Schools that teach programming to pupils of about 10 to 14 need a small wheeled robot with a claw. Pupils put it together, program it and run it on the classroom floor. It follows a taped line, drives towards a lamp, takes orders from a tablet, and grips a light object and drags it elsewhere.

The school owns the robots, keeps them for years and pays for every repair. A broken piece should be one that a school workshop can remake or buy, and swap with ordinary hand tools. The robot is a low-cost product, and 400 a year are needed.

Lessons are written for the Arduino UNO. The controller must run its programs and keep its outline of 68.6 × 53.3 mm, its hole pattern, its USB connection and its jack for a 5.5 × 2.1 mm plug. Use is indoors and dry, at 10 to 35 °C. Robots get knocked, and pupils lean on them.

| Need | Target or limit |
|---|---|
| Length × width × height, with leads and in any claw position | 250 × 220 × 120 mm at most |
| Mass with cells | 550 g at most |
| Speed on a level floor | 0.15 m/s at least |
| Mat edge to cross | 3 mm |
| Line to follow | black tape 20 mm wide, pale floor |
| Object to grip and drag | 30 g, up to 70 mm wide, 60 mm tall or more |
| Supply | 12 V nominal from disposable household cells, changed without tools |
| Running time on one set | 2 h at a mean 3 W |
| Knock on any projecting part | 20 N |
| Hand leaning on the body | 50 N |

**Design reasoning**

**1. What the brief asks of the structure**

At the mass limit the robot weighs 5.4 N. Driving loads are therefore small, and the pupils' 20 N knocks and 50 N lean size the body. The object may be dragged, so the claw needs no lift. At friction 0.5, dragging 30 g takes 0.15 N.

**2. Getting over the mat edge: ring tracks**

Two driven wheels and a ball castor would be cheapest. With a third of the weight on a 15 mm ball, a 3 mm edge needs 1.8 × 1.33 = 2.4 N of push. The driven wheels hold only 0.5 × 3.6 = 1.8 N. I fit front idlers instead, 42 mm over their rings, which need 1.8 × 0.6 = 1.1 N and are driven as well.

Each side has two nitrile O-rings, 82 × 3 mm, round a 60 mm wheel and a 39 mm idler, 64.5 mm apart along the robot. The path is 288 mm and the free ring 267 mm, so the stretch is 8%. At a modulus of about 5 MPa that is 2.8 N a strand, or 11 N a side over four strands. This needs no tensioner, but the pull never stops, and the chassis must carry it.

**3. Drive**

Geared motors would need separate motor drivers. Continuous-rotation servos have their driver inside and take one three-wire lead each. At 60 rpm, π × 60 mm × 1 rev/s gives 0.19 m/s.

Turning on the spot scrubs the tracks sideways. With a third of the weight at the front and a high friction of 0.7, that takes 0.7 × 1.8 N × 64.5 mm = 81 N mm. Over a 99 mm track this is 0.82 N a side, or 26 N mm at the wheel. The servo gives 110 N mm running and 320 N mm at stall. Its output bearing also carries the 11 N ring pull.

**4. Stack the body, do not stretch it**

The fingertips reach 137 mm ahead of the rear axle, and the servos' flanges end 17.5 mm behind it. A controller laid lengthwise behind them would add 69 mm, and its plug 33 mm more. That makes about 256 mm, over the limit before the lead has room to bend. Turned crosswise it would fit, but it would hang behind the rear axle and take weight off the idlers. So the servos lie back to back, the cells lie on them, and the controller is the lid.

Eight AA cells would add 92 g to the 497 g robot and break the mass limit. Eight AAA cells give the 12 V at 92 g in all.

**5. Closing the loop of ring pull**

- The front plate carries the idlers between cheeks. Two posts join it to a tab on the battery box, with a 90° cone centring each.
- The two sides pull the idlers rearward with 22 N, 24.5 mm below the tab. The posts stand 0.3 mm ahead of the servo cases, so they lean on the cases before the tab bends far.
- The box is open behind for the cells. A tie behind the servos joins the two sides of their bracket, so that the wheels stay parallel.

**6. One servo for two fingers**

A second claw servo would add cost and another 0.5 A at stall. The three servos already draw 1.7 A at stall from a 2 A, 5 V rail. One 12 g servo therefore turns the right finger, and teeth turn the left one. Eight teeth of module 2 put the pivots 16 mm apart and leave teeth 3 mm wide, coarse enough to print.

At 26° open the tips stand 83 mm apart, and they meet at 19.9° shut. The command runs on to 23° to take up play and squeeze. At the running torque each tip presses with 60 / 2 / 54 = 0.556 N. Friction of 0.3 at two tips holds 0.33 N, twice the drag.

A knock on a fingertip would bend the servo's shaft. A collar on the claw cap therefore sits 0.3 mm under the horn and takes the load once the horn tilts. The horn and spline still see an estimated 50 to 57 MPa. Nylon in room air holds about 50 MPa, so both are brass, which holds more than 100 MPa, and the servo has metal gears. That costs more and adds 8 g.

Sideways, the same 20 N on the finger's far corner, 60 mm from the pivot, turns it with 20 × 60 = 1200 N mm, against 150 N mm at the servo's stall. The driven finger must slip on its horn before the servo's gears or the fingers' printed teeth strip. The joint and its torque, which must lie above the stall, have still to be worked out.

**7. Seeing the line and the lamp**

The line sensors look down 46.6 mm apart, astride the tape. Their lenses are 8 mm above the floor, which clears the mat edge but costs signal. The light sensors face upward on wings outside the tracks, clear of the body and its leads. In a 3 mm plate, a 20 N knock on a sensor's outer end would put 49 MPa into the wing's root, and printed PLA holds about 50 MPa. The front plate is therefore 4 mm thick, for 49 × (3/4)² = 28 MPa, without the notch effect of the track slot's 1 mm corner.

**8. Making 400 a year**

- The body is nine different printed pieces. Nine injection moulds would not pay at 400 sets, and a school can print its own spares.
- All nine are PLA, which is stiff and prints accurately. It softens from about 55 °C, which is 20 °C above the brief's limit but within reach of a hot car, and creeps under steady load.
- Printing shapes the pieces. Ledges slope, holes that start in a ceiling begin with bridging steps, and the fingers and the bar's spring bend along their layers.
- The boards are FR4, etched and soldered. The controller keeps the UNO outline and adds a step-down supply and three-pin rows for servos and sensors.
- Servos, horns, rings, cell holder, radio, connectors, brass pivot sleeve and screws are bought.

**9. Leads**

Sensor leads run back under the servos, rise behind them and loop over the board to the pin rows. The claw's lead runs over the right of the bracket. The radio sits on the left wall with a keyed lead of its own. The leads lie loose and stay clear of the wheels and of the cells' way out. Beside the jack, the claw's lead would cross the mouth of the USB socket, so the socket sits at the board's front edge, where no lead runs.

**10. Order of assembly**

1. Put the nuts for the posts, radio and bracket in the box and the servos' nuts in the bracket, then screw the bracket under the box.
2. Slide the drive servos up into the bracket, bolt them from outside, and fit the radio.
3. Fit the idlers, claw servo with its cap, and line sensors to the front plate.
4. Seat the posts in the tab and drive two screws from below.
5. Fit the wheels, then the light sensors. Stretch the rings on sideways over wing and wheel.
6. Fit the claw's horn and the driven finger, then mesh the follower.
7. Click the board's nuts into the box, screw on the controller and plug in the leads.
8. Slide in the cells, push the bar through, and plug in the power.

**11. Service**

Rings change without tools. For the cells, the plug is pulled and the bar pushed out from its left end. A drive servo is slower: rings, wheel and front plate come off first, because the servo leaves downward. Repairs take hex keys, cross-head drivers and a 5.5 mm spanner.

**12. Check against the brief**

| Target | Verdict |
|---|---|
| 250 × 220 × 120 mm | Met: about 216 × 194 × 100 mm, with the lead loops |
| 550 g | Not yet shown: 497 g is an estimate, less than a tenth under the limit; a complete robot has to be weighed |
| 0.15 m/s | To be timed: 0.19 m/s if unloaded at 60 rpm, and 0.19 × (1 − 26/320) = 0.17 m/s at the torque of a turn, without ring and bearing drag |
| 3 mm edge | To be tested; the lowest fixed point is 7 mm up |
| 20 mm line | To be tested at the 8 mm lens height |
| Lamp, tablet orders, assembly by pupils | To be tried with a class and the school's tablets |
| 30 g, 70 mm wide, 60 mm tall | Opening met at 83 mm, and the finger tops are 50 mm up; grip to be tested |
| 12 V, cells changed without tools | Met; the bar's release force, about 10 N, is to be tested |
| 2 h at 3 W | To be tested: at about 1.2 V a cell in use, 0.31 A for 2 h is 0.62 Ah from each AAA cell |
| 20 N knock | Not met: a sideways knock on a finger can strip the claw's teeth or gears. From above, on paper: at the wing's root about 19 MPa from a knock on the wing's edge and 28 MPa from one on the light sensor's outer end, where printed PLA holds about 50 MPa; an estimated 50 to 57 MPa in the claw's horn and spline, where brass holds more than 100 MPa; to be tested. The notch at the wing's root, the fingers' arms, the left finger's pivot and the wheel pegs have still to be worked out |
| 50 N lean | To be tested |
| UNO outline, holes, USB, jack | Outline, holes, jack and USB socket met; the USB link and running UNO programs are to be tested |
| Low cost, 400 a year | Not costed |

Weak spots, all open except the last:

- A hard sideways knock on a finger can strip the fingers' printed teeth or the servo's gears.
- The ring pull loads the PLA and the servo bearings day and night. Creep and bearing life over years must be worked out before release.
- There is no main switch, so pulling the plug stops the robot, unless a USB lead feeds it. Whether schools want a switch has yet to be asked.
- The loose lead loops can be snagged. They need clips, which the model lacks.
- The circuit boards are of our own design, so a school has to buy them as spares from us.

The model below still has a driven finger that cannot slip on its horn. No robot goes to a school until that is put right.

design.py (build123d, millimetres) builds the pieces and their assembly, and ends with product, the parts list, where each made piece names the folder of its shop programs. Its other words: bodies: what moves as one, the first standing still; joins: how the copies of a body hold; joints: a tree, each at 0 in the pose drawn; couples: gears, screws, belts and cables; rolls: how it runs on the floor; cables: drawn only; order: each copy with the way it comes from, and how far; show: about six seconds of the product at work; along: threaded on before the wire is fixed; in_place: wound, tied or threaded where it sits; yearly: how many are made in a year; spec: the ratings, loads, sizes and flows of such a product; drives: what moves each axis; tools: tool points with their payload. Part 1 of 2:

FILE: design.py
"""A printed teaching robot on two ring tracks, with a geared two-finger claw.

X is the robot's left, Y its rear, Z up; the origin lies on the floor under the rear axle.
"""
import math

from build123d import *


# ---- Fasteners and printing allowances
M3_HOLE, M3_HEAD_HOLE, M3_SINK = 3.3, 6.0, 6.9
NUT_AF, NUT_H, LOCK_NUT_H = 5.5, 2.4, 4.0
POCKET_AF, POCKET_H = 5.8, 2.6
SEAT_AF = 5.4  # pockets that a nut is pressed into
NIB_GAP, NIB_D, NIB_AT = 5.2, 1.2, 2.2  # two nibs that keep a nut in its slot
TAP_PILOT, TAP_HOLE = 1.8, 2.4  # for 2.2 mm tapping screws
WINDOW_GAP = 0.3  # round servo cases, the cell holder and the battery bar
LEAD_IN, LAYER = 0.4, 0.2

# ---- Tracks: O-rings 82 x 3, stretched by 8 %
CORD = 3.0
RING_X = (46.3, 52.8)
GROOVE_R = 1.6
WHEEL_D, WHEEL_W, WHEEL_X, WHEEL_BORE = 60.0, 16.4, 40.5, 53.5
IDLER_D, IDLER_W, IDLER_HUB_D, IDLER_BORE = 39.0, 12.7, 10.0, 3.4
WHEELBASE = 64.5
AXLE_Z, IDLER_Z = (WHEEL_D + CORD) / 2, (IDLER_D + CORD) / 2
PEG_R, PEG_D, PEG_NECK, PEG_RIB, PEG_RIB_H, BALL_D, BALL_Z = 18.4, 8.4, 6.6, 6.0, 3.6, 9.0, 22.6
PEG_ANGLE = -9
LIP_D = 47.0

# ---- Drive servo, standard size, with its 25-tooth spline and disc horn
SERVO_L, SERVO_W, SERVO_H, SERVO_BOSS_H, SERVO_SHAFT_H = 42.0, 20.5, 36.0, 39.5, 43.5
SERVO_OFFSET = 10.0  # shaft to the middle of the case
SERVO_X = 2.5
FLANGE_L, FLANGE_W, FLANGE_Z, FLANGE_T, FLANGE_HOLES = 55.0, 18.5, 27.0, 2.5, (49.0, 10.0)
SERVO_LEAD_Z = 4.0
SPLINE_D, SPLINE_TEETH, SPLINE_TAP = 5.9, 25, 8.0
HORN_D, HORN_T, HORN_HUB = 48.0, 2.0, 3.0
HORN_X = 47.5  # the horn's outer face

# ---- Servo bracket
BRACKET_X, BRACKET_L, BRACKET_H = (24.8, 37.9), 64.0, 23.0
BRACKET_SCREW_PITCH, BRACKET_END_WALL, FLANGE_PLAY, SERVO_NUT_SINK = 24.0, 1.4, 0.2, 1.0
TIE_Z, TIE_T, TIE_H, TIE_RAMP, TIE_RAMP_H = -3.8, 2.0, 6.0, 9.0, 4.4  # between the two sides, behind the servos

# ---- Battery box
BOX_Z, BOX_H, BOX_HALF, BOX_FRONT, BOX_REAR = 45.5, 26.0, 33.3, -30.0, 32.5
BOX_INSIDE, BOX_FRONT_T = BRACKET_X[0], 2.7
WALL_X = (BOX_HALF + BOX_INSIDE) / 2
BRACKET_BAR_T = BOX_Z - AXLE_Z - SERVO_W / 2 - WINDOW_GAP
BOX_NUT_Z = 3.6
TAB_HALF, TAB_FRONT, TAB_T, TAB_FLOOR = 15.0, -40.2, 4.0, 2.0
LEDGES_X, LEDGE_OUT, LEDGE_FACE, LEDGE_H = ((-BOX_HALF, -17.0), (-2.0, 11.0)), 6.5, 5.0, 16.0
PIN_RELIEF = 2.6  # room for the solder joints under the controller
BOARD_NUT_DEPTH, BOARD_BOSS = 2.0, 8.2
BAR_L, BAR_T, BAR_H, BAR_Z, BAR_PLAY = 77.0, 4.4, 12.0, BOX_Z + 9.6, 0.4
BAR_LEAF_L, BAR_LEAF_T, BAR_SLIT, BAR_STEP = 27.0, 3.0, 1.5, 1.6
DETENT_H, DETENT_FLAT, DETENT_IN, DETENT_OUT = 1.2, 0.8, 20, 30  # the bar's detent, and the angles of its two flanks

# ---- Cell holder, two layers of four AAA cells (IEC R03)
HOLDER_L, HOLDER_W, HOLDER_H, HOLDER_WALL = 53.0, 49.0, 25.0, 1.5
CELL_D, CELL_L, CELL_BAY, CELL_PITCH = 10.3, 44.3, 10.6, (11.6, 12.6)
HOLDER_Y = BOX_FRONT + BOX_FRONT_T + HOLDER_L / 2
HOLDER_Z = AXLE_Z + SERVO_W / 2 + HOLDER_H / 2
BAR_Y = HOLDER_Y + HOLDER_L / 2 + WINDOW_GAP + BAR_T / 2

# ---- Base
BASE_Z, BASE_T, BASE_FRONT, BASE_REAR = 11.5, 4.0, -84.5, -29.5
DECK_Z = BASE_Z + BASE_T
WING_FRONT_X, WING_X, WING_KNEE, PAD_X, PAD_REAR = 69.5, 83.2, -47.0, 64.0, -25.3
SLOT_X, SLOT_REAR, SIDE_PLAY = (43.0, 58.6), -44.3, 0.3
CHEEK_T, CHEEK_D, CHEEK_TOP = 4.8, 38.0, 32.0
AXLE_HEAD_SINK = 1.2
AXLE_NUT_SINK = 3.6
POST_X, POST_Y, POST_W, POST_L, SILL_H = 8.1, -35.5, 9.4, 8.4, 3.0
POST_SEAT_Z = 24.9  # under the heads of the post screws
SPIGOT_D, SPIGOT_H, SPIGOT_PLAY = 6.2, 0.8, 0.1  # a 90 degree cone on each post
WING_SLOT_W, WING_SLOT_Y = 4.0, (-49.5, -31.2)

# ---- Claw servo, 12 g micro size with metal gears, and its disc horn
MICRO_L, MICRO_W, MICRO_H, MICRO_BOSS_H, MICRO_SHAFT_H = 23.0, 12.0, 24.0, 27.5, 30.5
MICRO_TAB_L, MICRO_TAB_Z, MICRO_TAB_T, MICRO_HOLES = 32.4, 15.2, 2.0, 27.8
MICRO_BOSS_D, MICRO_BUMP_D, MICRO_BUMP_X, MICRO_LEAD_Z = 11.0, 5.5, 0.5, 4.5
MICRO_SPLINE_D, MICRO_SPLINE_TEETH, MICRO_SPLINE_TAP = 4.8, 21, 6.0
CLAW_HORN_D, CLAW_HORN_T, CLAW_HORN_BOSS, CLAW_HORN_HOLE = 20.0, 2.0, 7.0, 2.0

# ---- Claw
NEST_WALL, NEST_H, NEST_LUG_X, NEST_LUG_T, NEST_CHANNEL = 1.5, 16.0, 16.4, 3.0, 4.8
NEST_HEAD_ROOM = 2.2
NEST_L, NEST_W = MICRO_L + 2 * WINDOW_GAP, MICRO_W + 2 * WINDOW_GAP
CLAW_Y = BASE_FRONT + NEST_WALL + NEST_W / 2
MODULE, TEETH = 2.0, 8
TOOTH_W, TOOTH_NECK, TOOTH_TIP_R, TOOTH_ROOT_R = 3.0, 2.2, 9.6, 5.8  # backlash 0.2 to 0.4
DRIVEN_X = -6.0
FOLLOWER_X = DRIVEN_X + MODULE * TEETH
FINGER_T, FINGER_Z, FOLLOWER_LIFT, PIVOT_PLAY = 3.0, 47.0, 0.3, 0.2
# Corners of a finger: outward and forward from its pivot, and the radius there
FINGER_CORNERS = [(-2.0, 0.0, 0), (-2.0, -9.2, 4.0), (26.0, -7.5, 6.0), (48.8, 36.5, 5.0), (14.2, 58.8, 3.0),
                  (10.2, 53.6, 3.0), (31.7, 32.5, 0.6), (22.0, 7.2, 0.6), (0.0, 5.4, 0)]
FINGER_SCREW, FINGER_SCREW_HOLE, FINGER_PINHOLE = (-7.0, 1.5), 2.2, 1.0
KEEL_H, KEEL_INSET, KEEL_TAPER = 2.4, 0.8, 35  # a stiffener under each flat arm, against knocks
CLAW_RANGE, CLAW_SHUT = (-26, 23), 19.9  # the tips meet at CLAW_SHUT; the servo goes on to take up the play and squeeze
CAP_Z = DECK_Z + MICRO_TAB_Z + MICRO_TAB_T
CAP_H, CAP_LEFT, CAP_WALL, CAP_ROOM = 9.0, 17.5, 1.3, 7.0
COLLAR_D, COLLAR_GAP = 14.6, 0.3  # a rest under the horn, which takes knocks off the servo's shaft
SLEEVE_D, SLEEVE_BORE, SLEEVE_L, SLEEVE_PRESS, SLEEVE_PLAY = 4.0, 3.1, 6.0, 0.1, 0.2  # the follower's axle
PIVOT_HEAD_Z = FINGER_Z + FOLLOWER_LIFT + FINGER_T + PIVOT_PLAY
PIVOT_NUT_Z, PIVOT_SLOT_H = PIVOT_HEAD_Z - SLEEVE_L, NUT_H + 0.1  # the nut's slot, by its roof

# ---- Controller, to the Arduino UNO outline and hole pattern; u runs forward from the jack's end, v to the left
# Its circuit follows the UNO's on four layers, with a step-down supply, a fuse for the cells, a TVS array at the USB socket and a gate for the radio
PCB_T, PITCH, PIN, PIN_HOLE, PCB_HOLE = 1.6, 2.54, 0.64, 1.0, 3.2
UNO_AT = (-29.4, 36.0, BOX_Z + BOX_H)
UNO_OUTLINE = [(0, 0), (66.04, 0), (66.04, 2.54), (68.58, 5.08), (68.58, 37.85), (66.04, 40.39), (66.04, 51.82), (64.52, 53.34), (0, 53.34)]
UNO_SCREWS, UNO_SPARE_HOLE = [(66.04, 7.62), (66.04, 35.56), (13.97, 2.54)], (15.24, 50.8)
DIGITAL_U, DIGITAL_WAYS, DIGITAL_V = 63.5, 14, (42.12, 44.66, 47.2)  # first column; signal, 5 V and ground rows
ANALOG_U, ANALOG_WAYS, ANALOG_V = 59.7, 6, (12.0, 9.46, 6.92)
HEADER_H, PIN_UP, PIN_DOWN = 2.5, 6.0, 1.4
PIN_GRIP = PIN - 0.03  # contacts and strips that grip a pin
JACK_AT, JACK_AXIS, JACK_MOUTH = (10.5, 8.0), 6.5, -13.7  # 5.5 x 2.1 barrel jack, placed by its centre contact's pin
JACK_PINS = [(0, 0, 1.0, 3.0), (-6.0, 0, 1.0, 3.0), (-3.0, -4.7, 3.0, 1.0)]
USB_AT, USB_W, USB_H, USB_BACK, USB_MOUTH = (60.8, 22.5), 12.0, 11.0, -5.9, 10.3  # type B, placed midway between its shell's tabs; it opens forward, clear of the leads
USB_PINS, USB_TAB_Y, USB_TAB_HOLE = [(-4.7, -1.25), (-4.7, 1.25), (-2.7, -1.25), (-2.7, 1.25)], 6.0, 2.3
SERIAL_AT, SERIAL_PITCH, SERIAL_PIN, SERIAL_HOLE = (4.7, 50.0), 1.5, 0.5, 0.7  # the radio's socket, under the rear edge
SERIAL_W, SERIAL_L, SERIAL_H, SERIAL_DEPTH, SERIAL_PLUG_L = 7.5, 6.0, 3.7, 4.0, 7.0  # keyed 1.5 mm connector, JST ZH size
PLUG_H, POWER_PLUG_L = 14.0, 29.5
COLUMNS = {"right line": 2, "left line": 3, "left wheel": 6, "right light": 7, "left light": 8, "right wheel": 9, "claw": 11}

# ---- Sensor boards; x runs from the socket to the end ear
BRICK_L, BRICK_W, EAR_D, END_EAR_X, SIDE_EAR_Y, NOTCH_Y = 27.0, 19.5, 6.0, 15.7, 10.8, -10.2
SOCKET_PIN_X, SOCKET_X, SOCKET_W, SOCKET_H, SOCKET_AXIS, SENSOR_PLUG_END = -5.5, (-19.5, -7.0), 10.2, 5.6, 2.8, -24.0
SENSOR_PLUG_W, SENSOR_PLUG_H, SENSOR_PLUG_NOSE = 7.8, 3.6, -9.0
LDR_AT, LDR_PITCH, SPARE_PAD = (6.5, -0.8), 3.4, (7.2, 3.6)
BITE_X, BITE_D, BITE_PITCH = 9.7, 1.0, 1.4  # half holes where a board is broken from its panel
COUPLER_X, COUPLER_PINS = 9.8, (2.54, 5.5)  # TCRT5000 under the line sensor
LIGHT_X, LIGHT_HOLES_Y, LIGHT_PAD_H = 78.4, (-46.5, -28.5), 1.4
LIGHT_Z = DECK_Z + LIGHT_PAD_H
LINE_X, LINE_Y = 23.3, -65.7

# ---- Bluetooth module on the box's left wall, its screw above the track; the carrier's outline and hole are assumed
RADIO_Y, RADIO_Z, RADIO_L, RADIO_W, RADIO_MOUTH = -22.5, 60.5, 34.0, 16.0, 30.5

SIDES = (-1, 1)
CUT = Mode.SUBTRACT
UPRIGHT = (Align.CENTER, Align.CENTER, Align.MIN)
UP, DOWN, LEFT, RIGHT, REAR, FRONT = (0, 0, 1), (0, 0, -1), (1, 0, 0), (-1, 0, 0), (0, 1, 0), (0, -1, 0)


# ---------------------------------------------------------------- features

def both(half, middle=0.0):
    return middle - half, middle + half


def block(xs, ys, zs, mode=Mode.ADD):
    """A box between two values on each axis."""
    with Locations(tuple(sum(span) / 2 for span in (xs, ys, zs))):
        Box(*(abs(b - a) for a, b in (xs, ys, zs)), mode=mode)


def rod(start, way, d, length, mode=Mode.ADD):
    with Locations(Plane(start, z_dir=way)):
        Cylinder(d / 2, length, align=UPRIGHT, mode=mode)


def cone(start, way, d0, d1, length, mode=Mode.ADD):
    with Locations(Plane(start, z_dir=way)):
        Cone(d0 / 2, d1 / 2, length, align=UPRIGHT, mode=mode)


def hexagon(plane, across_flats):
    """Its corners lie on the plane's x axis."""
    with BuildSketch(plane) as sketch:
        RegularPolygon(across_flats / 2, 6, major_radius=False)
    return sketch.sketch


def outline(plane, corners):
    """A polygon of (x, y) or (x, y, corner radius)."""
    with BuildSketch(plane) as sketch:
        Polygon(*[c[:2] for c in corners], align=None)
        for x, y, radius in (c for c in corners if len(c) > 2 and c[2]):
            fillet(sketch.vertices().sort_by_distance((x, y, 0))[0], radius)
    return sketch.sketch


def spline_section(z, d, teeth):
    radii = (d / 2, d / 2 - 0.25)
    return outline(Plane.XY.offset(z), [(radii[k % 2] * math.cos(k * math.pi / teeth), radii[k % 2] * math.sin(k * math.pi / teeth)) for k in range(2 * teeth)])


def bridge_steps(centre, way, span, d=M3_HOLE):
    """Where a hole starts in a ceiling: a slot and a square, one layer each, so that every bead bridges from wall to wall."""
    with Locations(Plane(centre, x_dir=way, z_dir=UP)):
        Box(d, span, LAYER, align=UPRIGHT, mode=CUT)
        Box(d, d, 2 * LAYER, align=UPRIGHT, mode=CUT)


def nut_slot(centre, way, length, height, d=M3_HOLE):
    """A nut slides in against `way` and clicks past two nibs, which keep it under its screw; centre is on the slot's floor."""
    plane = Plane(centre, x_dir=way, z_dir=UP)
    corner = POCKET_AF / math.sqrt(3)
    shape = [(-corner, 0), (-corner / 2, -POCKET_AF / 2), (length, -POCKET_AF / 2), (length, POCKET_AF / 2), (-corner / 2, POCKET_AF / 2)]
    with BuildSketch(plane) as slot:
        Polygon(*shape, align=None)
        with Locations([(NIB_AT, y) for y in both((NIB_GAP + NIB_D) / 2)]):
            Circle(NIB_D / 2, mode=CUT)
    extrude(slot.sketch, height, dir=UP, mode=CUT)
    bridge_steps(Vector(centre) + Vector(0, 0, height), way, POCKET_AF, d)


def nut_seat(mouth, depth):
    """A hexagon that a nut is pressed into, with a lead-in; the plane's z points into the piece."""
    extrude(hexagon(mouth, SEAT_AF), depth, mode=CUT)
    loft([hexagon(mouth, POCKET_AF), hexagon(mouth.offset(LEAD_IN), SEAT_AF)], mode=CUT)


def ring_grooves(rim_r, inner_x):
    """Sections of the two ring grooves: a round bottom, and 45 degree flanks that print unsupported."""
    middle = rim_r - CORD / 2 + GROOVE_R
    with BuildSketch(Plane.XZ) as sketch:
        for x in RING_X:
            z, apex = x - inner_x, middle - GROOVE_R * math.sqrt(2)
            add(outline(Plane.XY, [(apex, z, GROOVE_R), (apex + 3, z - 3), (apex + 3, z + 3)]))
    return sketch.sketch


def uno_point(u, v):
    return UNO_AT[0] + v, UNO_AT[1] - u


def row(ways, pitch=PITCH):
    """Places of a pin row's pins about its middle."""
    return [(k - (ways - 1) / 2) * pitch for k in range(ways)]


def pin_field(first_u, ways, rows_v):
    return [(first_u - k * PITCH, v) for v in rows_v for k in range(ways)]


BRACKET_SCREWS_Y = both(BRACKET_SCREW_PITCH / 2, -SERVO_OFFSET)
SENSOR_SCREWS = [(-LIGHT_X, LIGHT_HOLES_Y[0]), *[(side * LINE_X + SIDE_EAR_Y, LINE_Y) for side in SIDES]]
SERIAL_PINS = [(SERIAL_AT[0], SERIAL_AT[1] + v) for v in row(4, SERIAL_PITCH)]
CHEEK_X = (SLOT_X[0] - CHEEK_T, SLOT_X[1] + CHEEK_T)
RADIO_SOCKET = Pos(RADIO_MOUTH, 0, PCB_T) * Rot(0, 0, -90)


# ---------------------------------------------------------------- printed pieces

def make_base():
    """The front plate with its sensor wings, idler cheeks, posts and claw servo nest; z = 0 is its underside."""
    half = [(SLOT_X[0], BASE_FRONT, 0.8), (SLOT_X[0], SLOT_REAR, 1), (SLOT_X[1], SLOT_REAR, 1), (SLOT_X[1], BASE_FRONT, 0.8),
            (WING_FRONT_X, BASE_FRONT, 1), (WING_X, WING_KNEE, 5), (WING_X, PAD_REAR, 3), (PAD_X, PAD_REAR, 1), (PAD_X, BASE_REAR, 1)]
    cheek_top, axle_z, lug_top = CHEEK_TOP - BASE_Z, IDLER_Z - BASE_Z, BASE_T + MICRO_TAB_Z
    nest_x, nest_y = NEST_L / 2 + NEST_WALL, both(NEST_W / 2 + NEST_WALL, CLAW_Y)
    with BuildPart() as base:
        extrude(outline(Plane.XY, half + [(-x, y, r) for x, y, r in reversed(half)]), BASE_T, dir=UP)
        chamfer(base.edges().group_by(Axis.Z)[0], LEAD_IN)

        # Idler cheeks, discs about the axle with a flat top; the outer one seats the axle's head, the inner one holds its lock nut
        for side in SIDES:
            for x in (CHEEK_X[0], SLOT_X[1]):
                with BuildSketch(Plane.YZ.offset(side * x)):
                    with Locations((-WHEELBASE, axle_z)):
                        Circle(CHEEK_D / 2)
                    with Locations((-WHEELBASE, (BASE_T + cheek_top) / 2)):
                        Rectangle(CHEEK_D + 1, cheek_top - BASE_T, mode=Mode.INTERSECT)
                extrude(amount=CHEEK_T, dir=(side, 0, 0))
            start = (side * CHEEK_X[0], -WHEELBASE, axle_z)
            rod(start, (side, 0, 0), M3_HOLE, CHEEK_X[1] - CHEEK_X[0], CUT)
            rod((side * CHEEK_X[1], -WHEELBASE, axle_z), (-side, 0, 0), M3_HEAD_HOLE, AXLE_HEAD_SINK, CUT)
            nut_seat(Plane(start, x_dir=UP, z_dir=(side, 0, 0)), AXLE_NUT_SINK)

        # Posts under the box's tab, centred in it by their cones and screwed from below; under the rings' pull the servo cases lean on them
        with BuildSketch(Plane.XY.offset(BASE_T)):
            with Locations([(x, POST_Y) for x in both(POST_X)]):
                RectangleRounded(POST_W, POST_L, 0.6)
        extrude(amount=BOX_Z - DECK_Z)
        block(both(POST_X), both(POST_L / 2, POST_Y), (BASE_T, BASE_T + SILL_H))
        for x in both(POST_X):
            cone((x, POST_Y, BOX_Z - BASE_Z), UP, SPIGOT_D, SPIGOT_D - 2 * SPIGOT_H, SPIGOT_H)
            rod((x, POST_Y, 0), UP, M3_HOLE, BOX_Z - BASE_Z + SPIGOT_H, CUT)
            rod((x, POST_Y, 0), UP, M3_HEAD_HOLE, POST_SEAT_Z - BASE_Z, CUT)
            bridge_steps((x, POST_Y, POST_SEAT_Z - BASE_Z), LEFT, M3_HEAD_HOLE)

        # Nest for the micro servo, 0.3 clear of its 23 x 12 case
        block(both(nest_x), nest_y, (BASE_T, BASE_T + NEST_H))
        block(both(NEST_L / 2), both(NEST_W / 2, CLAW_Y), (BASE_T, BASE_T + NEST_H), CUT)
        rim = next(f for f in base.faces().filter_by(Plane.XY) if abs(f.center().Z - BASE_T - NEST_H) < 0.01)
        chamfer(rim.inner_wires()[0].edges(), LEAD_IN)
        block(both(nest_x), both(NEST_W / 2, CLAW_Y), (lug_top, BASE_T + NEST_H), CUT)

        # Lugs under the servo's tabs, each a bridge over a channel: the right one for the lead, the left one for the driver
        channel, inner_x = both(NEST_CHANNEL / 2, CLAW_Y), MICRO_L / 2
        for side, floor, low in ((-1, BASE_T, lug_top - NEST_LUG_T - NEST_HEAD_ROOM), (1, 0, lug_top - NEST_LUG_T)):
            lug = [(nest_x, lug_top), (NEST_LUG_X, lug_top), (NEST_LUG_X, low), (nest_x, low - NEST_LUG_X + nest_x)]
            extrude(outline(Plane.XZ.offset(-CLAW_Y), [(side * x, z) for x, z in lug]), NEST_CHANNEL / 2 + NEST_WALL, both=True)
            block((side * inner_x, side * NEST_LUG_X), channel, (floor, low), CUT)
        rod((MICRO_HOLES / 2, CLAW_Y, lug_top), DOWN, TAP_HOLE, NEST_LUG_T, CUT)
        bridge_steps((MICRO_HOLES / 2, CLAW_Y, lug_top - NEST_LUG_T), LEFT, NEST_CHANNEL, TAP_HOLE)

        # The lead's root slides down inside the right lug, which also clears the cap screw's head
        block((-nest_x, -inner_x), channel, (BASE_T, lug_top), CUT)
        block((-NEST_LUG_X, -inner_x), channel, (lug_top - NEST_HEAD_ROOM, lug_top), CUT)

        # Pads that lift the light sensors
        with BuildSketch(Plane.XY.offset(BASE_T)):
            with Locations([(x, sum(LIGHT_HOLES_Y) / 2) for x in both(LIGHT_X)]):
                SlotCenterToCenter(LIGHT_HOLES_Y[1] - LIGHT_HOLES_Y[0], EAR_D, rotation=90)
            with Locations([(x, sum(LIGHT_HOLES_Y) / 2) for x in both(LIGHT_X - 10.5)]):
                RectangleRounded(3, 12, 1)
        extrude(amount=LIGHT_PAD_H)

        # Slots in the wings take the light sensors' pins
        with BuildSketch():
            with Locations([(x, LINE_Y - 3) for x in both(LINE_X)]):
                RectangleRounded(11.4, 21, 1)
            with Locations([(x, sum(WING_SLOT_Y) / 2) for x in both(LIGHT_X + SOCKET_PIN_X)]):
                RectangleRounded(WING_SLOT_W, WING_SLOT_Y[1] - WING_SLOT_Y[0], 0.5)
            with Locations([(x, y) for x in both(LIGHT_X) for y in LIGHT_HOLES_Y] + SENSOR_SCREWS[1:]):
                Circle(M3_HOLE / 2)
        extrude(amount=BASE_T + LIGHT_PAD_H, mode=CUT)
    return base.part


def make_battery_box():
    """A frame round the cell holder, open to the rear; the controller is its lid. z = 0 is its underside."""
    inner_front, relief_z = BOX_FRONT + BOX_FRONT_T, (BOX_H - PIN_RELIEF, BOX_H)
    screws = [uno_point(*hole) for hole in UNO_SCREWS]
    with BuildPart() as box:
        with BuildSketch():
            with Locations((0, (BOX_FRONT + BOX_REAR) / 2)):
                Rectangle(2 * BOX_HALF, BOX_REAR - BOX_FRONT)
        extrude(amount=BOX_H)
        block(both(BOX_INSIDE), (inner_front, BOX_REAR), (0, BOX_H), CUT)
        chamfer(box.edges().filter_by(Axis.Z).group_by(Axis.Y)[-1], 0.6)

        # Tab for the base's posts
        tab = [(-TAB_HALF, BOX_FRONT), (-TAB_HALF, TAB_FRONT, 2.5), (TAB_HALF, TAB_FRONT, 2.5), (TAB_HALF, BOX_FRONT)]
        extrude(outline(Plane.XY, tab), TAB_T, dir=UP)
        for x in both(POST_X):
            rod((x, POST_Y, 0), UP, M3_HOLE, TAB_T, CUT)
            cone((x, POST_Y, 0), UP, SPIGOT_D + SPIGOT_PLAY, M3_HOLE, (SPIGOT_D + SPIGOT_PLAY - M3_HOLE) / 2, CUT)
            nut_seat(Plane((x, POST_Y, TAB_T), x_dir=LEFT, z_dir=DOWN), TAB_T - TAB_FLOOR)

        # Ledges under the controller's front screws
        ledge = [(BOX_FRONT, BOX_H), (BOX_FRONT - LEDGE_OUT, BOX_H), (BOX_FRONT - LEDGE_OUT, BOX_H - LEDGE_FACE, 6), (BOX_FRONT, BOX_H - LEDGE_H)]
        for x0, x1 in LEDGES_X:
            extrude(outline(Plane.YZ.offset(x0), ledge), x1 - x0, dir=LEFT)

        # Corbels under its rear holes; they end short of the battery bar
        rear_y = (screws[2][1] - BOARD_BOSS / 2, BAR_Y - BAR_T / 2 - 2 * WINDOW_GAP)
        for side, out, ys in ((-1, 1.7, rear_y), (1, 4.0, (uno_point(*UNO_SPARE_HOLE)[1] - 2, rear_y[1]))):
            corbel = [(BOX_INSIDE, BOX_H), (BOX_INSIDE - out, BOX_H), (BOX_INSIDE - out, BOX_H - 4.6 + out), (BOX_INSIDE, BOX_H - 4.6)]
            extrude(outline(Plane.XZ.offset(-ys[0]), [(side * x, z) for x, z in corbel]), ys[1] - ys[0], dir=REAR)

        # Reliefs for the solder joints
        relief_x = (UNO_AT[0] + 0.8, -BOX_INSIDE)
        block((relief_x[0], screws[0][0] - BOARD_BOSS / 2), (BOX_FRONT + 1.1, inner_front), relief_z, CUT)
        block(relief_x, (inner_front, rear_y[0]), relief_z, CUT)
        block(relief_x, (screws[2][1] + BOARD_BOSS / 2, BOX_REAR - 1.4), relief_z, CUT)
        block((LEDGES_X[0][1], screws[1][0] - BOARD_BOSS / 2), (BOX_FRONT - 1.5, inner_front), relief_z, CUT)
        block((screws[1][0] + BOARD_BOSS / 2, BOX_INSIDE - 1.5), (BOX_FRONT + 1.1, inner_front), relief_z, CUT)

        # Captive nuts for the controller and the servo brackets
        for (x, y), way in zip(screws, (REAR, REAR, LEFT)):
            rod((x, y, BOX_H), DOWN, M3_HOLE, BOARD_NUT_DEPTH, CUT)
            nut_slot((x, y, BOX_H - BOARD_NUT_DEPTH - 3), way, 4, 3)
        for side in SIDES:
            for y in BRACKET_SCREWS_Y:
                rod((side * WALL_X, y, 0), UP, M3_HOLE, 8, CUT)
                nut_slot((side * WALL_X, y, BOX_NUT_Z), (-side, 0, 0), BOX_HALF - WALL_X, POCKET_H)

        # Slots for the battery bar, each with a lead-in at its right end; the left one is lower and stops the shoulder
        for mouth, height in ((-BOX_HALF, BAR_H + BAR_PLAY), (BOX_INSIDE, BAR_H - BAR_STEP + BAR_PLAY)):
            with BuildSketch(Plane.YZ.offset(mouth)) as slot:
                with Locations((BAR_Y, BAR_Z - BOX_Z + height / 2)):
                    Rectangle(BAR_T + 2 * WINDOW_GAP, height)
            extrude(slot.sketch, BOX_HALF - BOX_INSIDE, mode=CUT)
            extrude(offset(slot.sketch, LEAD_IN, kind=Kind.INTERSECTION, mode=Mode.PRIVATE), LEAD_IN, taper=45, mode=CUT)

        # Nut pocket and shelf for the Bluetooth module
        radio = (BOX_INSIDE, RADIO_Y, RADIO_Z - BOX_Z)
        rod(radio, LEFT, M3_HOLE, BOX_HALF - BOX_INSIDE, CUT)
        nut_seat(Plane(radio, x_dir=UP, z_dir=LEFT), POCKET_H + 0.2)
        block((BOX_HALF, BOX_HALF + 2), (RADIO_Y, RADIO_Y + RADIO_MOUTH - SERIAL_L), (0, RADIO_Z - BOX_Z - RADIO_W / 2 - 0.4))
    return box.part


def make_battery_bar():
    """Slides in from the right behind the cell holder, up to a shoulder at the left wall, and a sprung detent clicks in behind the right wall.
    Both flanks of the detent slope: a push of about 10 N on the bar's left end frees it, with no tool."""
    tip, slit_z = -BOX_INSIDE - 0.5, (BAR_LEAF_T, BAR_LEAF_T + BAR_SLIT)
    crest = -BOX_INSIDE + DETENT_H / math.tan(math.radians(DETENT_OUT))
    foot = crest + DETENT_FLAT + DETENT_H / math.tan(math.radians(DETENT_IN))
    with BuildPart() as bar:
        Box(BAR_L, BAR_T, BAR_H, align=UPRIGHT)
        block((BOX_INSIDE - WINDOW_GAP, BAR_L / 2), both(BAR_T / 2), (BAR_H - BAR_STEP, BAR_H), CUT)
        chamfer(bar.edges().group_by(Axis.X)[0] + bar.edges().group_by(Axis.X)[-1], 0.5)
        # The leaf lies along the lower edge, away from the controller's pins
        block((tip - BAR_SLIT, tip + BAR_LEAF_L), both(BAR_T / 2), slit_z, CUT)
        block((tip - BAR_SLIT, tip), both(BAR_T / 2), (0, slit_z[1]), CUT)
        extrude(outline(Plane.XZ, [(-BOX_INSIDE, 0), (crest, -DETENT_H), (crest + DETENT_FLAT, -DETENT_H), (foot, 0)]), BAR_T / 2, both=True)
    return bar.part


def make_servo_bracket():
    """A bridge over each drive servo, slotted for its flanges, and a tie between the two; z = 0 is its top, y = 0 the middle of the servos."""
    flange_x, window, rear = SERVO_X + FLANGE_Z, SERVO_L / 2 + WINDOW_GAP, BRACKET_L / 2
    nuts_end, ramp_end = FLANGE_HOLES[0] / 2 + 3.6, rear + TIE_RAMP
    tie = [(window, TIE_Z), (rear, TIE_Z), (ramp_end, TIE_Z - TIE_RAMP_H), (ramp_end, TIE_Z - TIE_H), (nuts_end, TIE_Z - TIE_H),
           (nuts_end, TIE_Z - TIE_T), (window, TIE_Z - TIE_T)]
    with BuildPart() as bracket:
        with BuildSketch():
            with Locations((sum(BRACKET_X) / 2, 0)):
                RectangleRounded(BRACKET_X[1] - BRACKET_X[0], BRACKET_L, 0.8)
        extrude(amount=-BRACKET_H)
        chamfer(bracket.edges().group_by(Axis.Z)[-1], LEAD_IN)
        # Window for a standard servo's case; the flange slots run on to a thin end wall, so that the bolts draw them shut
        block(BRACKET_X, both(window), (-BRACKET_H, -BRACKET_BAR_T), CUT)
        block((flange_x - FLANGE_PLAY, flange_x + FLANGE_T), both(rear - BRACKET_END_WALL), (-BRACKET_H, -BRACKET_BAR_T), CUT)
        chamfer([e for e in bracket.edges().group_by(Axis.Z)[0].filter_by(Axis.Y) if abs(e.center().X - flange_x) < 3], LEAD_IN)
        # Bolt holes; a shallow seat holds each nut, so that the bolts are driven from outside alone
        for y in both(FLANGE_HOLES[0] / 2):
            for z in both(FLANGE_HOLES[1] / 2, AXLE_Z - BOX_Z):
                rod((BRACKET_X[0], y, z), LEFT, M3_HOLE, BRACKET_X[1] - BRACKET_X[0], CUT)
                nut_seat(Plane((BRACKET_X[0], y, z), x_dir=REAR, z_dir=LEFT), SERVO_NUT_SINK)
        # Countersunk holes for the screws into the box
        with Locations(Plane((WALL_X, 0, -BRACKET_BAR_T), x_dir=LEFT, z_dir=DOWN)):
            with Locations([(0, y) for y in both(BRACKET_SCREW_PITCH / 2)]):
                CounterSinkHole(M3_HOLE / 2, M3_SINK / 2, BRACKET_BAR_T, 90)
        mirror(about=Plane.YZ)
        # The tie holds the sides together against the rings' pull, and its ramp lifts the cell holder onto the servos
        extrude(outline(Plane.YZ, tie), BRACKET_X[0], both=True)
        block(both(BRACKET_X[0] + 0.8), (nuts_end, rear), (TIE_Z - TIE_H, TIE_Z))
    return bracket.part


def make_wheel():
    """An open drum with a conical bore; the disc horn enters from the inner side and is screwed to the roots of the two pegs."""
    seat, pilot_r, rim_r = HORN_X - WHEEL_X, HORN_D / 2 + 0.2, WHEEL_D / 2
    lip_z = seat + pilot_r - LIP_D / 2
    section = [(pilot_r + LEAD_IN, 0), (rim_r - 0.8, 0), (rim_r, 0.8), (rim_r, WHEEL_W, 1.5), (WHEEL_BORE / 2, WHEEL_W, 0.8),
               (LIP_D / 2, lip_z + 0.4), (LIP_D / 2, lip_z), (pilot_r, seat), (pilot_r, LEAD_IN)]
    with BuildPart() as wheel:
        revolve(outline(Plane.XZ, section), Axis.Z)
        revolve(ring_grooves(rim_r, WHEEL_X), Axis.Z, mode=CUT)
        for side in SIDES:
            x = side * PEG_R
            cone((x, 0, seat), UP, PEG_D, PEG_NECK, BALL_Z - seat - 2)
            with Locations((x, 0, BALL_Z)):
                Sphere(BALL_D / 2)
            block((x, side * (WHEEL_BORE / 2 + 0.5)), both(PEG_RIB / 2), (seat, seat + PEG_RIB_H))
            rod((x, 0, seat), UP, TAP_PILOT, 9, CUT)
    return wheel.part


def make_idler():
    """Turns on its axle screw; z = 0 is the inner face."""
    rim_r, bore_r, length = IDLER_D / 2, IDLER_BORE / 2, SLOT_X[1] - SLOT_X[0] - 2 * SIDE_PLAY
    section = [(bore_r + LEAD_IN, 0), (rim_r - 0.3, 0), (rim_r, 0.3), (rim_r, IDLER_W, 0.6), (IDLER_HUB_D / 2 + 2, IDLER_W),
               (IDLER_HUB_D / 2, length), (bore_r + LEAD_IN, length), (bore_r, length - LEAD_IN), (bore_r, LEAD_IN)]
    with BuildPart() as idler:
        revolve(outline(Plane.XZ, section), Axis.Z)
        revolve(ring_grooves(rim_r, SLOT_X[0] + SIDE_PLAY), Axis.Z, mode=CUT)
    return idler.part


def make_claw_cap():
    """Is screwed to the micro servo's tabs, and carries the follower's pivot and a rest under the horn; z = 0 is its rim."""
    right, half_w, top = -NEST_L / 2 - NEST_WALL, NEST_W / 2 + CAP_WALL, FINGER_Z + FOLLOWER_LIFT - CAP_Z
    collar_top, roof = FINGER_Z - CLAW_HORN_T - COLLAR_GAP - CAP_Z, PIVOT_NUT_Z - CAP_Z
    with BuildPart() as cap:
        with BuildSketch():
            with Locations(((right + CAP_LEFT) / 2, 0)):
                RectangleRounded(CAP_LEFT - right, 2 * half_w, 0.8)
            with Locations((-MICRO_HOLES / 2, 0)):
                Circle(2.5)
        extrude(amount=CAP_H)
        with BuildSketch(Plane.XY.offset(CAP_H)):
            with Locations((FOLLOWER_X, 0)):
                RectangleRounded(10, 12, 3)
        extrude(amount=top - CAP_H)
        # The collar, notched where the finger screw's point swings and where the servo's gear housing stands
        rod((DRIVEN_X, 0, CAP_H), UP, COLLAR_D, collar_top - CAP_H)
        rod((DRIVEN_X + FINGER_SCREW[0], FINGER_SCREW[1], collar_top), DOWN, 9.0, 1.4, CUT)
        block((DRIVEN_X, DRIVEN_X + COLLAR_D / 2), both(MICRO_BUMP_D / 2 + 0.2), (CAP_H, collar_top), CUT)
        # Room for the servo's case and gear housing
        block(both(NEST_L / 2), both(NEST_W / 2), (0, CAP_ROOM), CUT)
        chamfer(cap.faces().sort_by(Axis.Z)[0].inner_wires()[0].edges(), 0.3)
        for x, d in ((DRIVEN_X, MICRO_BOSS_D), (MICRO_BUMP_X, MICRO_BUMP_D)):
            rod((x, 0, CAP_ROOM), UP, d + 0.4, collar_top - CAP_ROOM, CUT)
        # Seat of the pivot's sleeve, the slot for its nut and pilots for the cap and tab screws
        seat_d = SLEEVE_D - SLEEVE_PRESS
        rod((FOLLOWER_X, 0, CAP_ROOM), UP, M3_HOLE, roof - CAP_ROOM, CUT)
        rod((FOLLOWER_X, 0, roof), UP, seat_d, top - roof, CUT)
        cone((FOLLOWER_X, 0, top), DOWN, seat_d + 0.6, seat_d, 0.3, CUT)
        nut_slot((FOLLOWER_X, 0, roof - PIVOT_SLOT_H), LEFT, CAP_LEFT - FOLLOWER_X, PIVOT_SLOT_H, seat_d)
        for x in both(MICRO_HOLES / 2):
            rod((x, 0, 0), UP, TAP_PILOT, 5.6, CUT)
    return cap.part


def finger_blank(side, teeth):
    """A finger about its pivot; teeth are counted in pitches from the line to the other pivot, rearward positive."""
    arm = outline(Plane.XY, [(side * out, -ahead, radius) for out, ahead, radius in FINGER_CORNERS][::-side])
    with BuildSketch() as tooth_form:
        with Locations((TOOTH_TIP_R - TOOTH_W / 2, 0)):
            Circle(TOOTH_W / 2)
        neck, head = TOOTH_ROOT_R - 0.6, TOOTH_TIP_R - TOOTH_W / 2
        Polygon((neck, -TOOTH_NECK / 2), (head, -TOOTH_W / 2), (head, TOOTH_W / 2), (neck, TOOTH_NECK / 2), align=None)
    with BuildSketch() as plan:
        add(arm)
        Circle(TOOTH_ROOT_R)
        for tooth in teeth:
            add(tooth_form.sketch, rotation=90 + side * (90 - tooth * 360 / TEETH))
        fillet([v for v in plan.vertices() if abs(math.hypot(v.X, v.Y) - TOOTH_ROOT_R) < 0.01 and side * v.X < -1 and v.Y < 3], 0.6)
    with BuildSketch() as keel:
        add(arm)
        offset(amount=-KEEL_INSET, kind=Kind.INTERSECTION)
    with BuildPart() as blank:
        extrude(keel.sketch, KEEL_H, dir=DOWN, taper=KEEL_TAPER)
        rod((0, 0, 0), DOWN, CLAW_HORN_D + 2 * WINDOW_GAP, KEEL_H, CUT)
        extrude(plan.sketch, FINGER_T, dir=UP)
    return blank.part


def make_driven_finger():
    with BuildPart() as finger:
        add(finger_blank(-1, (1.5, 0.5, -0.5, -1.5, -2.5)))
        # A pocket centres it on the horn's boss
        rod((0, 0, 0), UP, CLAW_HORN_BOSS + 0.2, 1.8, CUT)
        cone((0, 0, 0), UP, CLAW_HORN_BOSS + 0.8, CLAW_HORN_BOSS + 0.2, 0.3, CUT)
        rod((0, 0, 0), UP, FINGER_PINHOLE, FINGER_T, CUT)
        rod((*FINGER_SCREW, 0), UP, FINGER_SCREW_HOLE, FINGER_T, CUT)
    return finger.part


def make_follower_finger():
    with BuildPart() as finger:
        add(finger_blank(1, (1, 0, -1, -2)))
        Hole((SLEEVE_D + SLEEVE_PLAY) / 2)
        cone((0, 0, 0), UP, SLEEVE_D + SLEEVE_PLAY + 0.6, SLEEVE_D + SLEEVE_PLAY, 0.3, CUT)
    return finger.part


# ---------------------------------------------------------------- circuit boards

def make_controller():
    pins = pin_field(DIGITAL_U, DIGITAL_WAYS, DIGITAL_V) + pin_field(ANALOG_U, ANALOG_WAYS, ANALOG_V)
    with BuildPart() as board:
        with BuildSketch():
            Polygon(*UNO_OUTLINE, align=None)
            with Locations(UNO_SCREWS + [UNO_SPARE_HOLE]):
                Circle(PCB_HOLE / 2, mode=CUT)
            with Locations(pins):
                Circle(PIN_HOLE / 2, mode=CUT)
            with Locations(SERIAL_PINS):
                Circle(SERIAL_HOLE / 2, mode=CUT)
            for u, v, du, dv in JACK_PINS:
                with Locations((JACK_AT[0] + u, JACK_AT[1] + v)):
                    SlotOverall(max(du, dv), min(du, dv), rotation=90 * (dv > du), mode=CUT)
            with Locations([(USB_AT[0] + u, USB_AT[1] + v) for u, v in USB_PINS]):
                Circle(PIN_HOLE / 2, mode=CUT)
            with Locations([(USB_AT[0], v) for v in both(USB_TAB_Y, USB_AT[1])]):
                Circle(USB_TAB_HOLE / 2, mode=CUT)
        extrude(amount=PCB_T)
    return board.part


def brick_outline():
    """The jigsaw outline that both kinds of sensor board share."""
    with BuildSketch() as sketch:
        Rectangle(BRICK_L, BRICK_W)
        with Locations((END_EAR_X, 0), (0, SIDE_EAR_Y)):
            Circle(EAR_D / 2)
        with Locations((0, NOTCH_Y)):
            Circle(EAR_D / 2 + 0.1, mode=CUT)
        fillet([v for v in sketch.vertices() if (abs(v.X - BRICK_L / 2) < 0.01 and abs(v.Y) < EAR_D) or (abs(v.Y - BRICK_W / 2) < 0.01 and abs(v.X) < EAR_D)], 0.8)
        with Locations([(x + step, y) for x in both(BITE_X) for step in row(3, BITE_PITCH) for y in both(BRICK_W / 2 + 0.1)]):
            Circle(BITE_D / 2, mode=CUT)
    return sketch.sketch


def sensor_board(lead_holes, lead_d):
    with BuildPart() as board:
        extrude(brick_outline(), PCB_T)
        with Locations((END_EAR_X, 0), (0, SIDE_EAR_Y)):
            Hole(PCB_HOLE / 2)
        with Locations([(SOCKET_PIN_X, y) for y in row(3)]):
            Hole(PIN_HOLE / 2)
        with Locations(lead_holes):
            Hole(lead_d / 2)
    return board.part


def make_light_sensor():
    return sensor_board([(LDR_AT[0], y) for y in both(LDR_PITCH / 2, LDR_AT[1])] + [SPARE_PAD], 0.8)


def make_line_sensor():
    return sensor_board([(x, y) for x in both(COUPLER_PINS[0] / 2, COUPLER_X) for y in both(COUPLER_PINS[1] / 2)], PIN_HOLE)


# ---------------------------------------------------------------- bought pieces

def make_drive_servo():
    """z is its shaft, z = 0 the bottom of the case; the lead leaves at +x."""
    with BuildPart() as case:
        with Locations((-SERVO_OFFSET, 0)):
            Box(SERVO_L, SERVO_W, SERVO_H, align=UPRIGHT)
        fillet(case.edges().filter_by(Axis.Z), 1.2)
        chamfer(case.edges().group_by(Axis.Z)[-1], 0.8)
        with BuildSketch(Plane.XY.offset(FLANGE_Z)):
            with Locations((-SERVO_OFFSET, 0)):
                RectangleRounded(FLANGE_L, FLANGE_W, 1.5)
                with GridLocations(*FLANGE_HOLES, 2, 2):
                    Circle(2.2, mode=CUT)
        extrude(amount=FLANGE_T)
        block((-24, 0), both(7), (SERVO_H, SERVO_H + 1.4))
        rod((0, 0, SERVO_H), UP, 18, 1.8)
        rod((0, 0, SERVO_H), UP, 13, SERVO_BOSS_H - SERVO_H)
        rod((0, 0, SERVO_BOSS_H), DOWN, 6.1, 9, CUT)
        # Lead grommet, neutral trimmer and case screws
        end = SERVO_L / 2 - SERVO_OFFSET
        block((end, end + 3), both(3.2), both(1.7, SERVO_LEAD_Z))
        rod((end, 0, 12), RIGHT, 3, 2, CUT)
        for x in both(SERVO_L / 2 - 2.8, -SERVO_OFFSET):
            for y in both(SERVO_W / 2 - 2.8):
                rod((x, y, 0), UP, 3.6, 0.8, CUT)
    return case.part


def servo_output(d, teeth, boss_h, top, depth, screw_d, screw_depth):
    with BuildPart() as shaft:
        rod((0, 0, boss_h - depth), UP, d + 0.1, depth)
        extrude(spline_section(boss_h, d, teeth), top - boss_h)
        rod((0, 0, top), DOWN, screw_d, screw_depth, CUT)
    return shaft.part


def make_drive_servo_output():
    return servo_output(SPLINE_D, SPLINE_TEETH, SERVO_BOSS_H, SERVO_SHAFT_H, 9, 3, SPLINE_TAP)


def make_disc_horn():
    """z = 0 is its outer face."""
    with BuildPart() as horn:
        rod((0, 0, 0), DOWN, HORN_D, HORN_T)
        rod((0, 0, -HORN_T), DOWN, 9, HORN_HUB)
        extrude(spline_section(SERVO_X + SERVO_SHAFT_H - HORN_X, SPLINE_D, SPLINE_TEETH), -5, mode=CUT)
        Hole(1.6)
        with BuildSketch():
            for radius in (13.2, 11.5, 9.5, 7.5, 4.5):
                Circle(radius + 0.25)
                Circle(radius - 0.25, mode=CUT)
        extrude(amount=-0.25, mode=CUT)
        # Rim round the centre screw's head
        revolve(outline(Plane.XZ, [(3.2, 0), (4.2, 0), (4.2, 1.2, 0.4), (3.2, 1.2)]), Axis.Z)
        with PolarLocations(PEG_R, 2):
            Hole(TAP_HOLE / 2)
        with PolarLocations(PEG_R, 2, start_angle=90):
            Hole(0.75)
    return horn.part


def make_claw_servo():
    with BuildPart() as case:
        Box(MICRO_L, MICRO_W, MICRO_H, align=UPRIGHT)
        fillet(case.edges().filter_by(Axis.Z), 0.8)
        with BuildSketch(Plane.XY.offset(MICRO_TAB_Z)):
            RectangleRounded(MICRO_TAB_L, MICRO_W, 0.8)
            with GridLocations(MICRO_HOLES, 0, 2, 1):
                Circle(TAP_HOLE / 2, mode=CUT)
        extrude(amount=MICRO_TAB_T)
        for x, d in ((DRIVEN_X, MICRO_BOSS_D), (MICRO_BUMP_X, MICRO_BUMP_D)):
            rod((x, 0, MICRO_H - 1), UP, d - 0.2, MICRO_BOSS_H - MICRO_H + 1)
        rod((DRIVEN_X, 0, MICRO_BOSS_H), DOWN, MICRO_SPLINE_D + 0.2, 7, CUT)
    return case.part


def make_claw_servo_output():
    return servo_output(MICRO_SPLINE_D, MICRO_SPLINE_TEETH, MICRO_BOSS_H, MICRO_SHAFT_H, 7, 2, MICRO_SPLINE_TAP)

def make_claw_horn():
    """z = 0 is the face that the finger lies on."""
    with BuildPart() as horn:
        rod((0, 0, 0), DOWN, CLAW_HORN_D, CLAW_HORN_T)
        fillet(horn.edges().group_by(Axis.Z)[-1], 0.4)
        rod((0, 0, 1.2), DOWN, CLAW_HORN_BOSS, 4.9)
        rod((0, 0, 0), UP, 4.6, 1.2, CUT)
        extrude(spline_section(DECK_Z + MICRO_SHAFT_H - FINGER_Z, MICRO_SPLINE_D, MICRO_SPLINE_TEETH), -4, mode=CUT)
        Hole(1.1)
        with Locations(FINGER_SCREW):
            Hole(CLAW_HORN_HOLE / 2)  # tapped M2 for the finger screw
    return horn.part


def make_track_ring():
    """An O-ring as it lies stretched round wheel and idler, in the plane x = 0."""
    big, small = WHEEL_D / 2, IDLER_D / 2
    wheel, idler = Vector(0, AXLE_Z), Vector(-WHEELBASE, IDLER_Z)
    lean = 2 * math.atan((big - small) / WHEELBASE)
    upper, lower = Vector(-math.sin(lean), math.cos(lean)), Vector(0, -1)
    with BuildPart() as ring:
        with BuildLine(mode=Mode.PRIVATE) as track:
            Line(idler + lower * small, wheel + lower * big)
            ThreePointArc(wheel + lower * big, wheel + Vector(big, 0), wheel + upper * big)
            Line(wheel + upper * big, idler + upper * small)
            ThreePointArc(idler + upper * small, idler - Vector(small, 0), idler + lower * small)
        with BuildSketch(Plane((0, -WHEELBASE, CORD / 2), z_dir=REAR)):
            Circle(CORD / 2)
        sweep(path=Plane.YZ * track.wire())
    return ring.part


# Cells in the holder: across, up, and the way that the plus pole points
CELLS = [((k - 1.5) * CELL_PITCH[0], layer * CELL_PITCH[1] / 2, layer * (-1) ** k) for layer in SIDES for k in range(4)]
CELL_PLUS_Y = HOLDER_L / 2 - HOLDER_WALL - 0.5


def make_cell_holder():
    """Troughs open above and below, with lips half way along, a stud at each plus pole and a spring at each minus pole."""
    room = HOLDER_L - 2 * HOLDER_WALL
    with BuildPart() as holder:
        Box(HOLDER_W, HOLDER_L, HOLDER_H)
        fillet(holder.edges().filter_by(Axis.Z), 1.5)
        for x, z, way in CELLS:
            rod((x, -room / 2, z), REAR, CELL_BAY, room, CUT)
            mouth = (z, math.copysign(HOLDER_H, z))
            block(both(CELL_D / 2 - 0.4, x), both(room / 2), mouth, CUT)
            for end in SIDES:
                block(both(CELL_BAY / 2, x), (end * 5, end * room / 2), mouth, CUT)
            rod((x, way * CELL_PLUS_Y, z), (0, way, 0), 4, 0.5)
            cone((x, way * (CELL_PLUS_Y - CELL_L), z), (0, -way, 0), 4.5, 7.5, room - CELL_L - 0.5)
    return holder.part


def make_cell():
    with BuildPart() as cell:
        Cylinder(CELL_D / 2, CELL_L - 1.2, align=UPRIGHT)
        chamfer(cell.edges().filter_by(GeomType.CIRCLE), 0.4)
        rod((0, 0, CELL_L), DOWN, 3.7, 1.2)
    return cell.part


def make_pin_strip(ways):
    """The coloured plastic of one pin row; z = 0 is the board's top."""
    with BuildPart() as strip:
        with BuildSketch():
            Rectangle(ways * PITCH - 0.1, PITCH - 0.8)
            with Locations([(x, 0) for x in row(ways)]):
                Rectangle(PITCH - 0.7, PITCH)
                Rectangle(PIN_GRIP, PIN_GRIP, mode=CUT)
        extrude(amount=HEADER_H)
    return strip.part


def make_header_pins(ways):
    with BuildPart() as pins:
        with BuildSketch(Plane.XY.offset(-PCB_T - PIN_DOWN)):
            with GridLocations(PITCH, PITCH, ways, 3):
                Rectangle(PIN, PIN)
        extrude(amount=PCB_T + PIN_DOWN + HEADER_H + PIN_UP)
    return pins.part


def make_lead_plug():
    """A three-way 2.54 mm socket housing; its row lies along x and its wires leave at +z."""
    with BuildPart() as plug:
        Box(3 * PITCH, PITCH - 0.06, PLUG_H, align=UPRIGHT)
        for x in row(3):
            block(both(PIN_GRIP / 2, x), both(PIN_GRIP / 2), (0, PIN_UP + 0.5), CUT)
            block(both(0.85, x), both(0.85), (PLUG_H - 1, PLUG_H), CUT)
            block(both(0.7, x), (PITCH / 2 - 0.3, PITCH / 2), (5, 8.5), CUT)
    return plug.part


def serial_socket():
    """A shroud with four pins and two keyways in its top; z = 0 is the board, y = 0 its mouth, which opens to +y."""
    with BuildPart() as socket:
        block(both(SERIAL_W / 2), (-SERIAL_L, 0), (0, SERIAL_H))
        block(both(SERIAL_W / 2 - 0.6), (-SERIAL_DEPTH, 0), (0.6, SERIAL_H - 0.6), CUT)
        for x in both(SERIAL_PITCH):
            block(both(0.45, x), (-SERIAL_DEPTH, 0), (SERIAL_H / 2, SERIAL_H), CUT)
        for x in row(4, SERIAL_PITCH):
            block(both(SERIAL_PIN / 2, x), (-SERIAL_DEPTH, -1), both(SERIAL_PIN / 2, SERIAL_H / 2))
    return socket.part


def make_serial_header():
    """The radio's socket, with its four solder tails."""
    with BuildPart() as header:
        add(serial_socket())
        for x in row(4, SERIAL_PITCH):
            rod((x, -SERIAL_AT[0], 0), DOWN, SERIAL_PIN, PCB_T + 1)
    return header.part


def make_serial_plug():
    """In its socket's coordinates; two ribs let it in one way only, and its flange stands out for the fingers."""
    end, grip = SERIAL_PLUG_L - SERIAL_DEPTH, (SERIAL_PIN - 0.03) / 2
    with BuildPart() as plug:
        block(both(SERIAL_W / 2 - 0.65), (-SERIAL_DEPTH, end), (0.65, SERIAL_H - 0.65))
        block(both(SERIAL_W / 2), (end - 1, end), (0.15, SERIAL_H - 0.15))
        for x in both(SERIAL_PITCH):
            block(both(0.35, x), (-SERIAL_DEPTH, end), (SERIAL_H / 2 + 0.6, SERIAL_H - 0.15))
        for x in row(4, SERIAL_PITCH):
            block(both(grip, x), (-SERIAL_DEPTH, -0.5), both(grip, SERIAL_H / 2), CUT)
            block(both(0.55, x), (end - 1, end), both(0.55, SERIAL_H / 2), CUT)
    return plug.part


def make_power_jack():
    """For a 5.5 x 2.1 barrel plug, which enters along +x; z = 0 is the board's top."""
    with BuildPart() as jack:
        block((JACK_MOUTH, JACK_MOUTH + 3.5), both(4.5), (0, 11))
        chamfer(jack.edges().filter_by(Axis.X).group_by(Axis.Z)[-1], 1.0)
        block((JACK_MOUTH, 0), both(4.3), (0, JACK_AXIS))
        rod((JACK_MOUTH, 0, JACK_AXIS), LEFT, 8.2, -JACK_MOUTH)
        rod((JACK_MOUTH, 0, JACK_AXIS), LEFT, 5.5, 10, CUT)
        rod((JACK_MOUTH + 1.5, 0, JACK_AXIS), LEFT, 2.1, 9)
        # The centre contact's strap and rivet on its back
        block((0, 0.3), both(1.1), (0, JACK_AXIS))
        rod((0, 0, JACK_AXIS), LEFT, 3.2, 0.3)
        rod((0, 0, JACK_AXIS), LEFT, 2.0, 0.7)
        rod((0.3, 0, JACK_AXIS), LEFT, 1.0, 0.4, CUT)
        for x, y, dx, dy in JACK_PINS:
            block(both(0.2 if dx < dy else 1.1, x), both(0.2 if dy < dx else 1.1, y), (-PCB_T - PIN_DOWN, 4))
        block(both(1.1, JACK_PINS[2][0]), (JACK_PINS[2][1], -4), (3, 4))
    return jack.part


def make_usb_socket():
    """USB type B; z = 0 is the board's top, its mouth opens to +x."""
    mouth = [(-4.2, 1.6), (4.2, 1.6), (4.2, 7.3), (2.1, 9.4), (-2.1, 9.4), (-4.2, 7.3)]
    with BuildPart() as socket:
        block((USB_BACK, USB_MOUTH), both(USB_W / 2), (0, USB_H))
        extrude(outline(Plane.YZ.offset(USB_MOUTH), mouth), 9, dir=RIGHT, mode=CUT)
        block((USB_MOUTH - 10, USB_MOUTH - 1), both(2.8), both(1.6, 5.5))
        for x, y in USB_PINS:
            block(both(PIN / 2, x), both(PIN / 2, y), (-PCB_T - PIN_DOWN, 1))
        for y in both(USB_TAB_Y):
            block(both(0.9), both(0.2, y), (-PCB_T - PIN_DOWN, 3))
    return socket.part


def make_power_plug():
    """A 5.5 x 2.1 barrel plug; z = 0 is its shoulder, the lead leaves at +z."""
    with BuildPart() as plug:
        revolve(outline(Plane.XZ, [(1.03, 0), (1.03, -9.5), (2.4, -9.5), (2.75, -9.1), (2.75, 0), (4.2, 0), (4.2, 3.5), (5.2, 4.2), (5.2, 13, 3),
                                   (4.0, 18), (3.4, 18), (2.3, POWER_PLUG_L), (0, POWER_PLUG_L), (0, 0)]), Axis.Z)
        # Grip flutes and the ribs of the strain relief
        with Locations((0, 0, 8.5)):
            with PolarLocations(5.3, 16):
                Box(0.8, 0.7, 7, mode=CUT)
        for k in range(4):
            z = 19.2 + 2.5 * k
            revolve(outline(Plane.XZ, [(2.3 - 0.2 * k, z), (4, z), (4, z + 1.1), (2.3 - 0.2 * k, z + 1.1)]), Axis.Z, mode=CUT)
    return plug.part


def make_sensor_socket():
    """A shrouded right-angle header with a latch bridge, in the sensor board's coordinates; z = 0 is the board's top."""
    mouth = SOCKET_X[0]
    with BuildPart() as socket:
        block(SOCKET_X, both(SOCKET_W / 2), (0, SOCKET_H))
        chamfer(socket.edges().filter_by(Axis.X).group_by(Axis.Z)[-1], 0.5)
        block((mouth, mouth + 2), both(3.2), (SOCKET_H, SOCKET_H + 1.3))
        block((mouth, SENSOR_PLUG_NOSE), both(SENSOR_PLUG_W / 2 + 0.05), both(SENSOR_PLUG_H / 2 + 0.05, SOCKET_AXIS), CUT)
        block((mouth, mouth + 8), both(2), (SOCKET_AXIS, SOCKET_H + 0.2), CUT)
        for y in row(3):
            block((SENSOR_PLUG_NOSE - PIN_UP, SOCKET_PIN_X), both(PIN / 2, y), both(PIN / 2, SOCKET_AXIS))
            block(both(PIN / 2, SOCKET_PIN_X), both(PIN / 2, y), (-PCB_T - PIN_DOWN, SOCKET_AXIS + PIN / 2))
    return socket.part


def make_sensor_plug():
    """The keyed, latching plug of a sensor lead, in the same coordinates."""
    mouth, top = SOCKET_X[0], SOCKET_AXIS + SENSOR_PLUG_H / 2
    latch = [(mouth + 7, top), (mouth + 7, SOCKET_H - 0.3), (mouth + 3, SOCKET_H + 0.6), (mouth + 2.05, SOCKET_H + 0.6), (mouth + 2.05, SOCKET_H + 0.1),
             (mouth - 0.5, SOCKET_H + 0.1), (mouth - 0.5, SOCKET_H + 0.9), (mouth - 2.8, SOCKET_H + 0.9), (mouth - 2.8, SOCKET_H - 0.5), (mouth + 5.5, SOCKET_H - 0.5), (mouth + 5.5, top)]
    with BuildPart() as plug:
        block((SENSOR_PLUG_END, SENSOR_PLUG_NOSE), both(SENSOR_PLUG_W / 2), both(SENSOR_PLUG_H / 2, SOCKET_AXIS))
        extrude(outline(Plane.XZ, latch), 1.6, both=True)
        for y in row(3):
            block((SENSOR_PLUG_NOSE - PIN_UP - 0.5, SENSOR_PLUG_NOSE), both(PIN / 2, y), both(PIN / 2, SOCKET_AXIS), CUT)
            block((SENSOR_PLUG_END, SENSOR_PLUG_END + 1), both(0.85, y), both(0.85, SOCKET_AXIS), CUT)
    return plug.part


def make_photoresistor():
    with BuildPart() as cell:
        with BuildSketch(Plane.XY.offset(1.5)):
            Circle(2.55)
            Rectangle(4.3, 6, mode=Mode.INTERSECT)
        extrude(amount=2)
        fillet(cell.edges().group_by(Axis.Z)[-1], 0.5)
        for y in both(LDR_PITCH / 2):
            rod((0, y, 1.5), DOWN, 0.6, 1.5 + PCB_T + PIN_DOWN)
    return cell.part
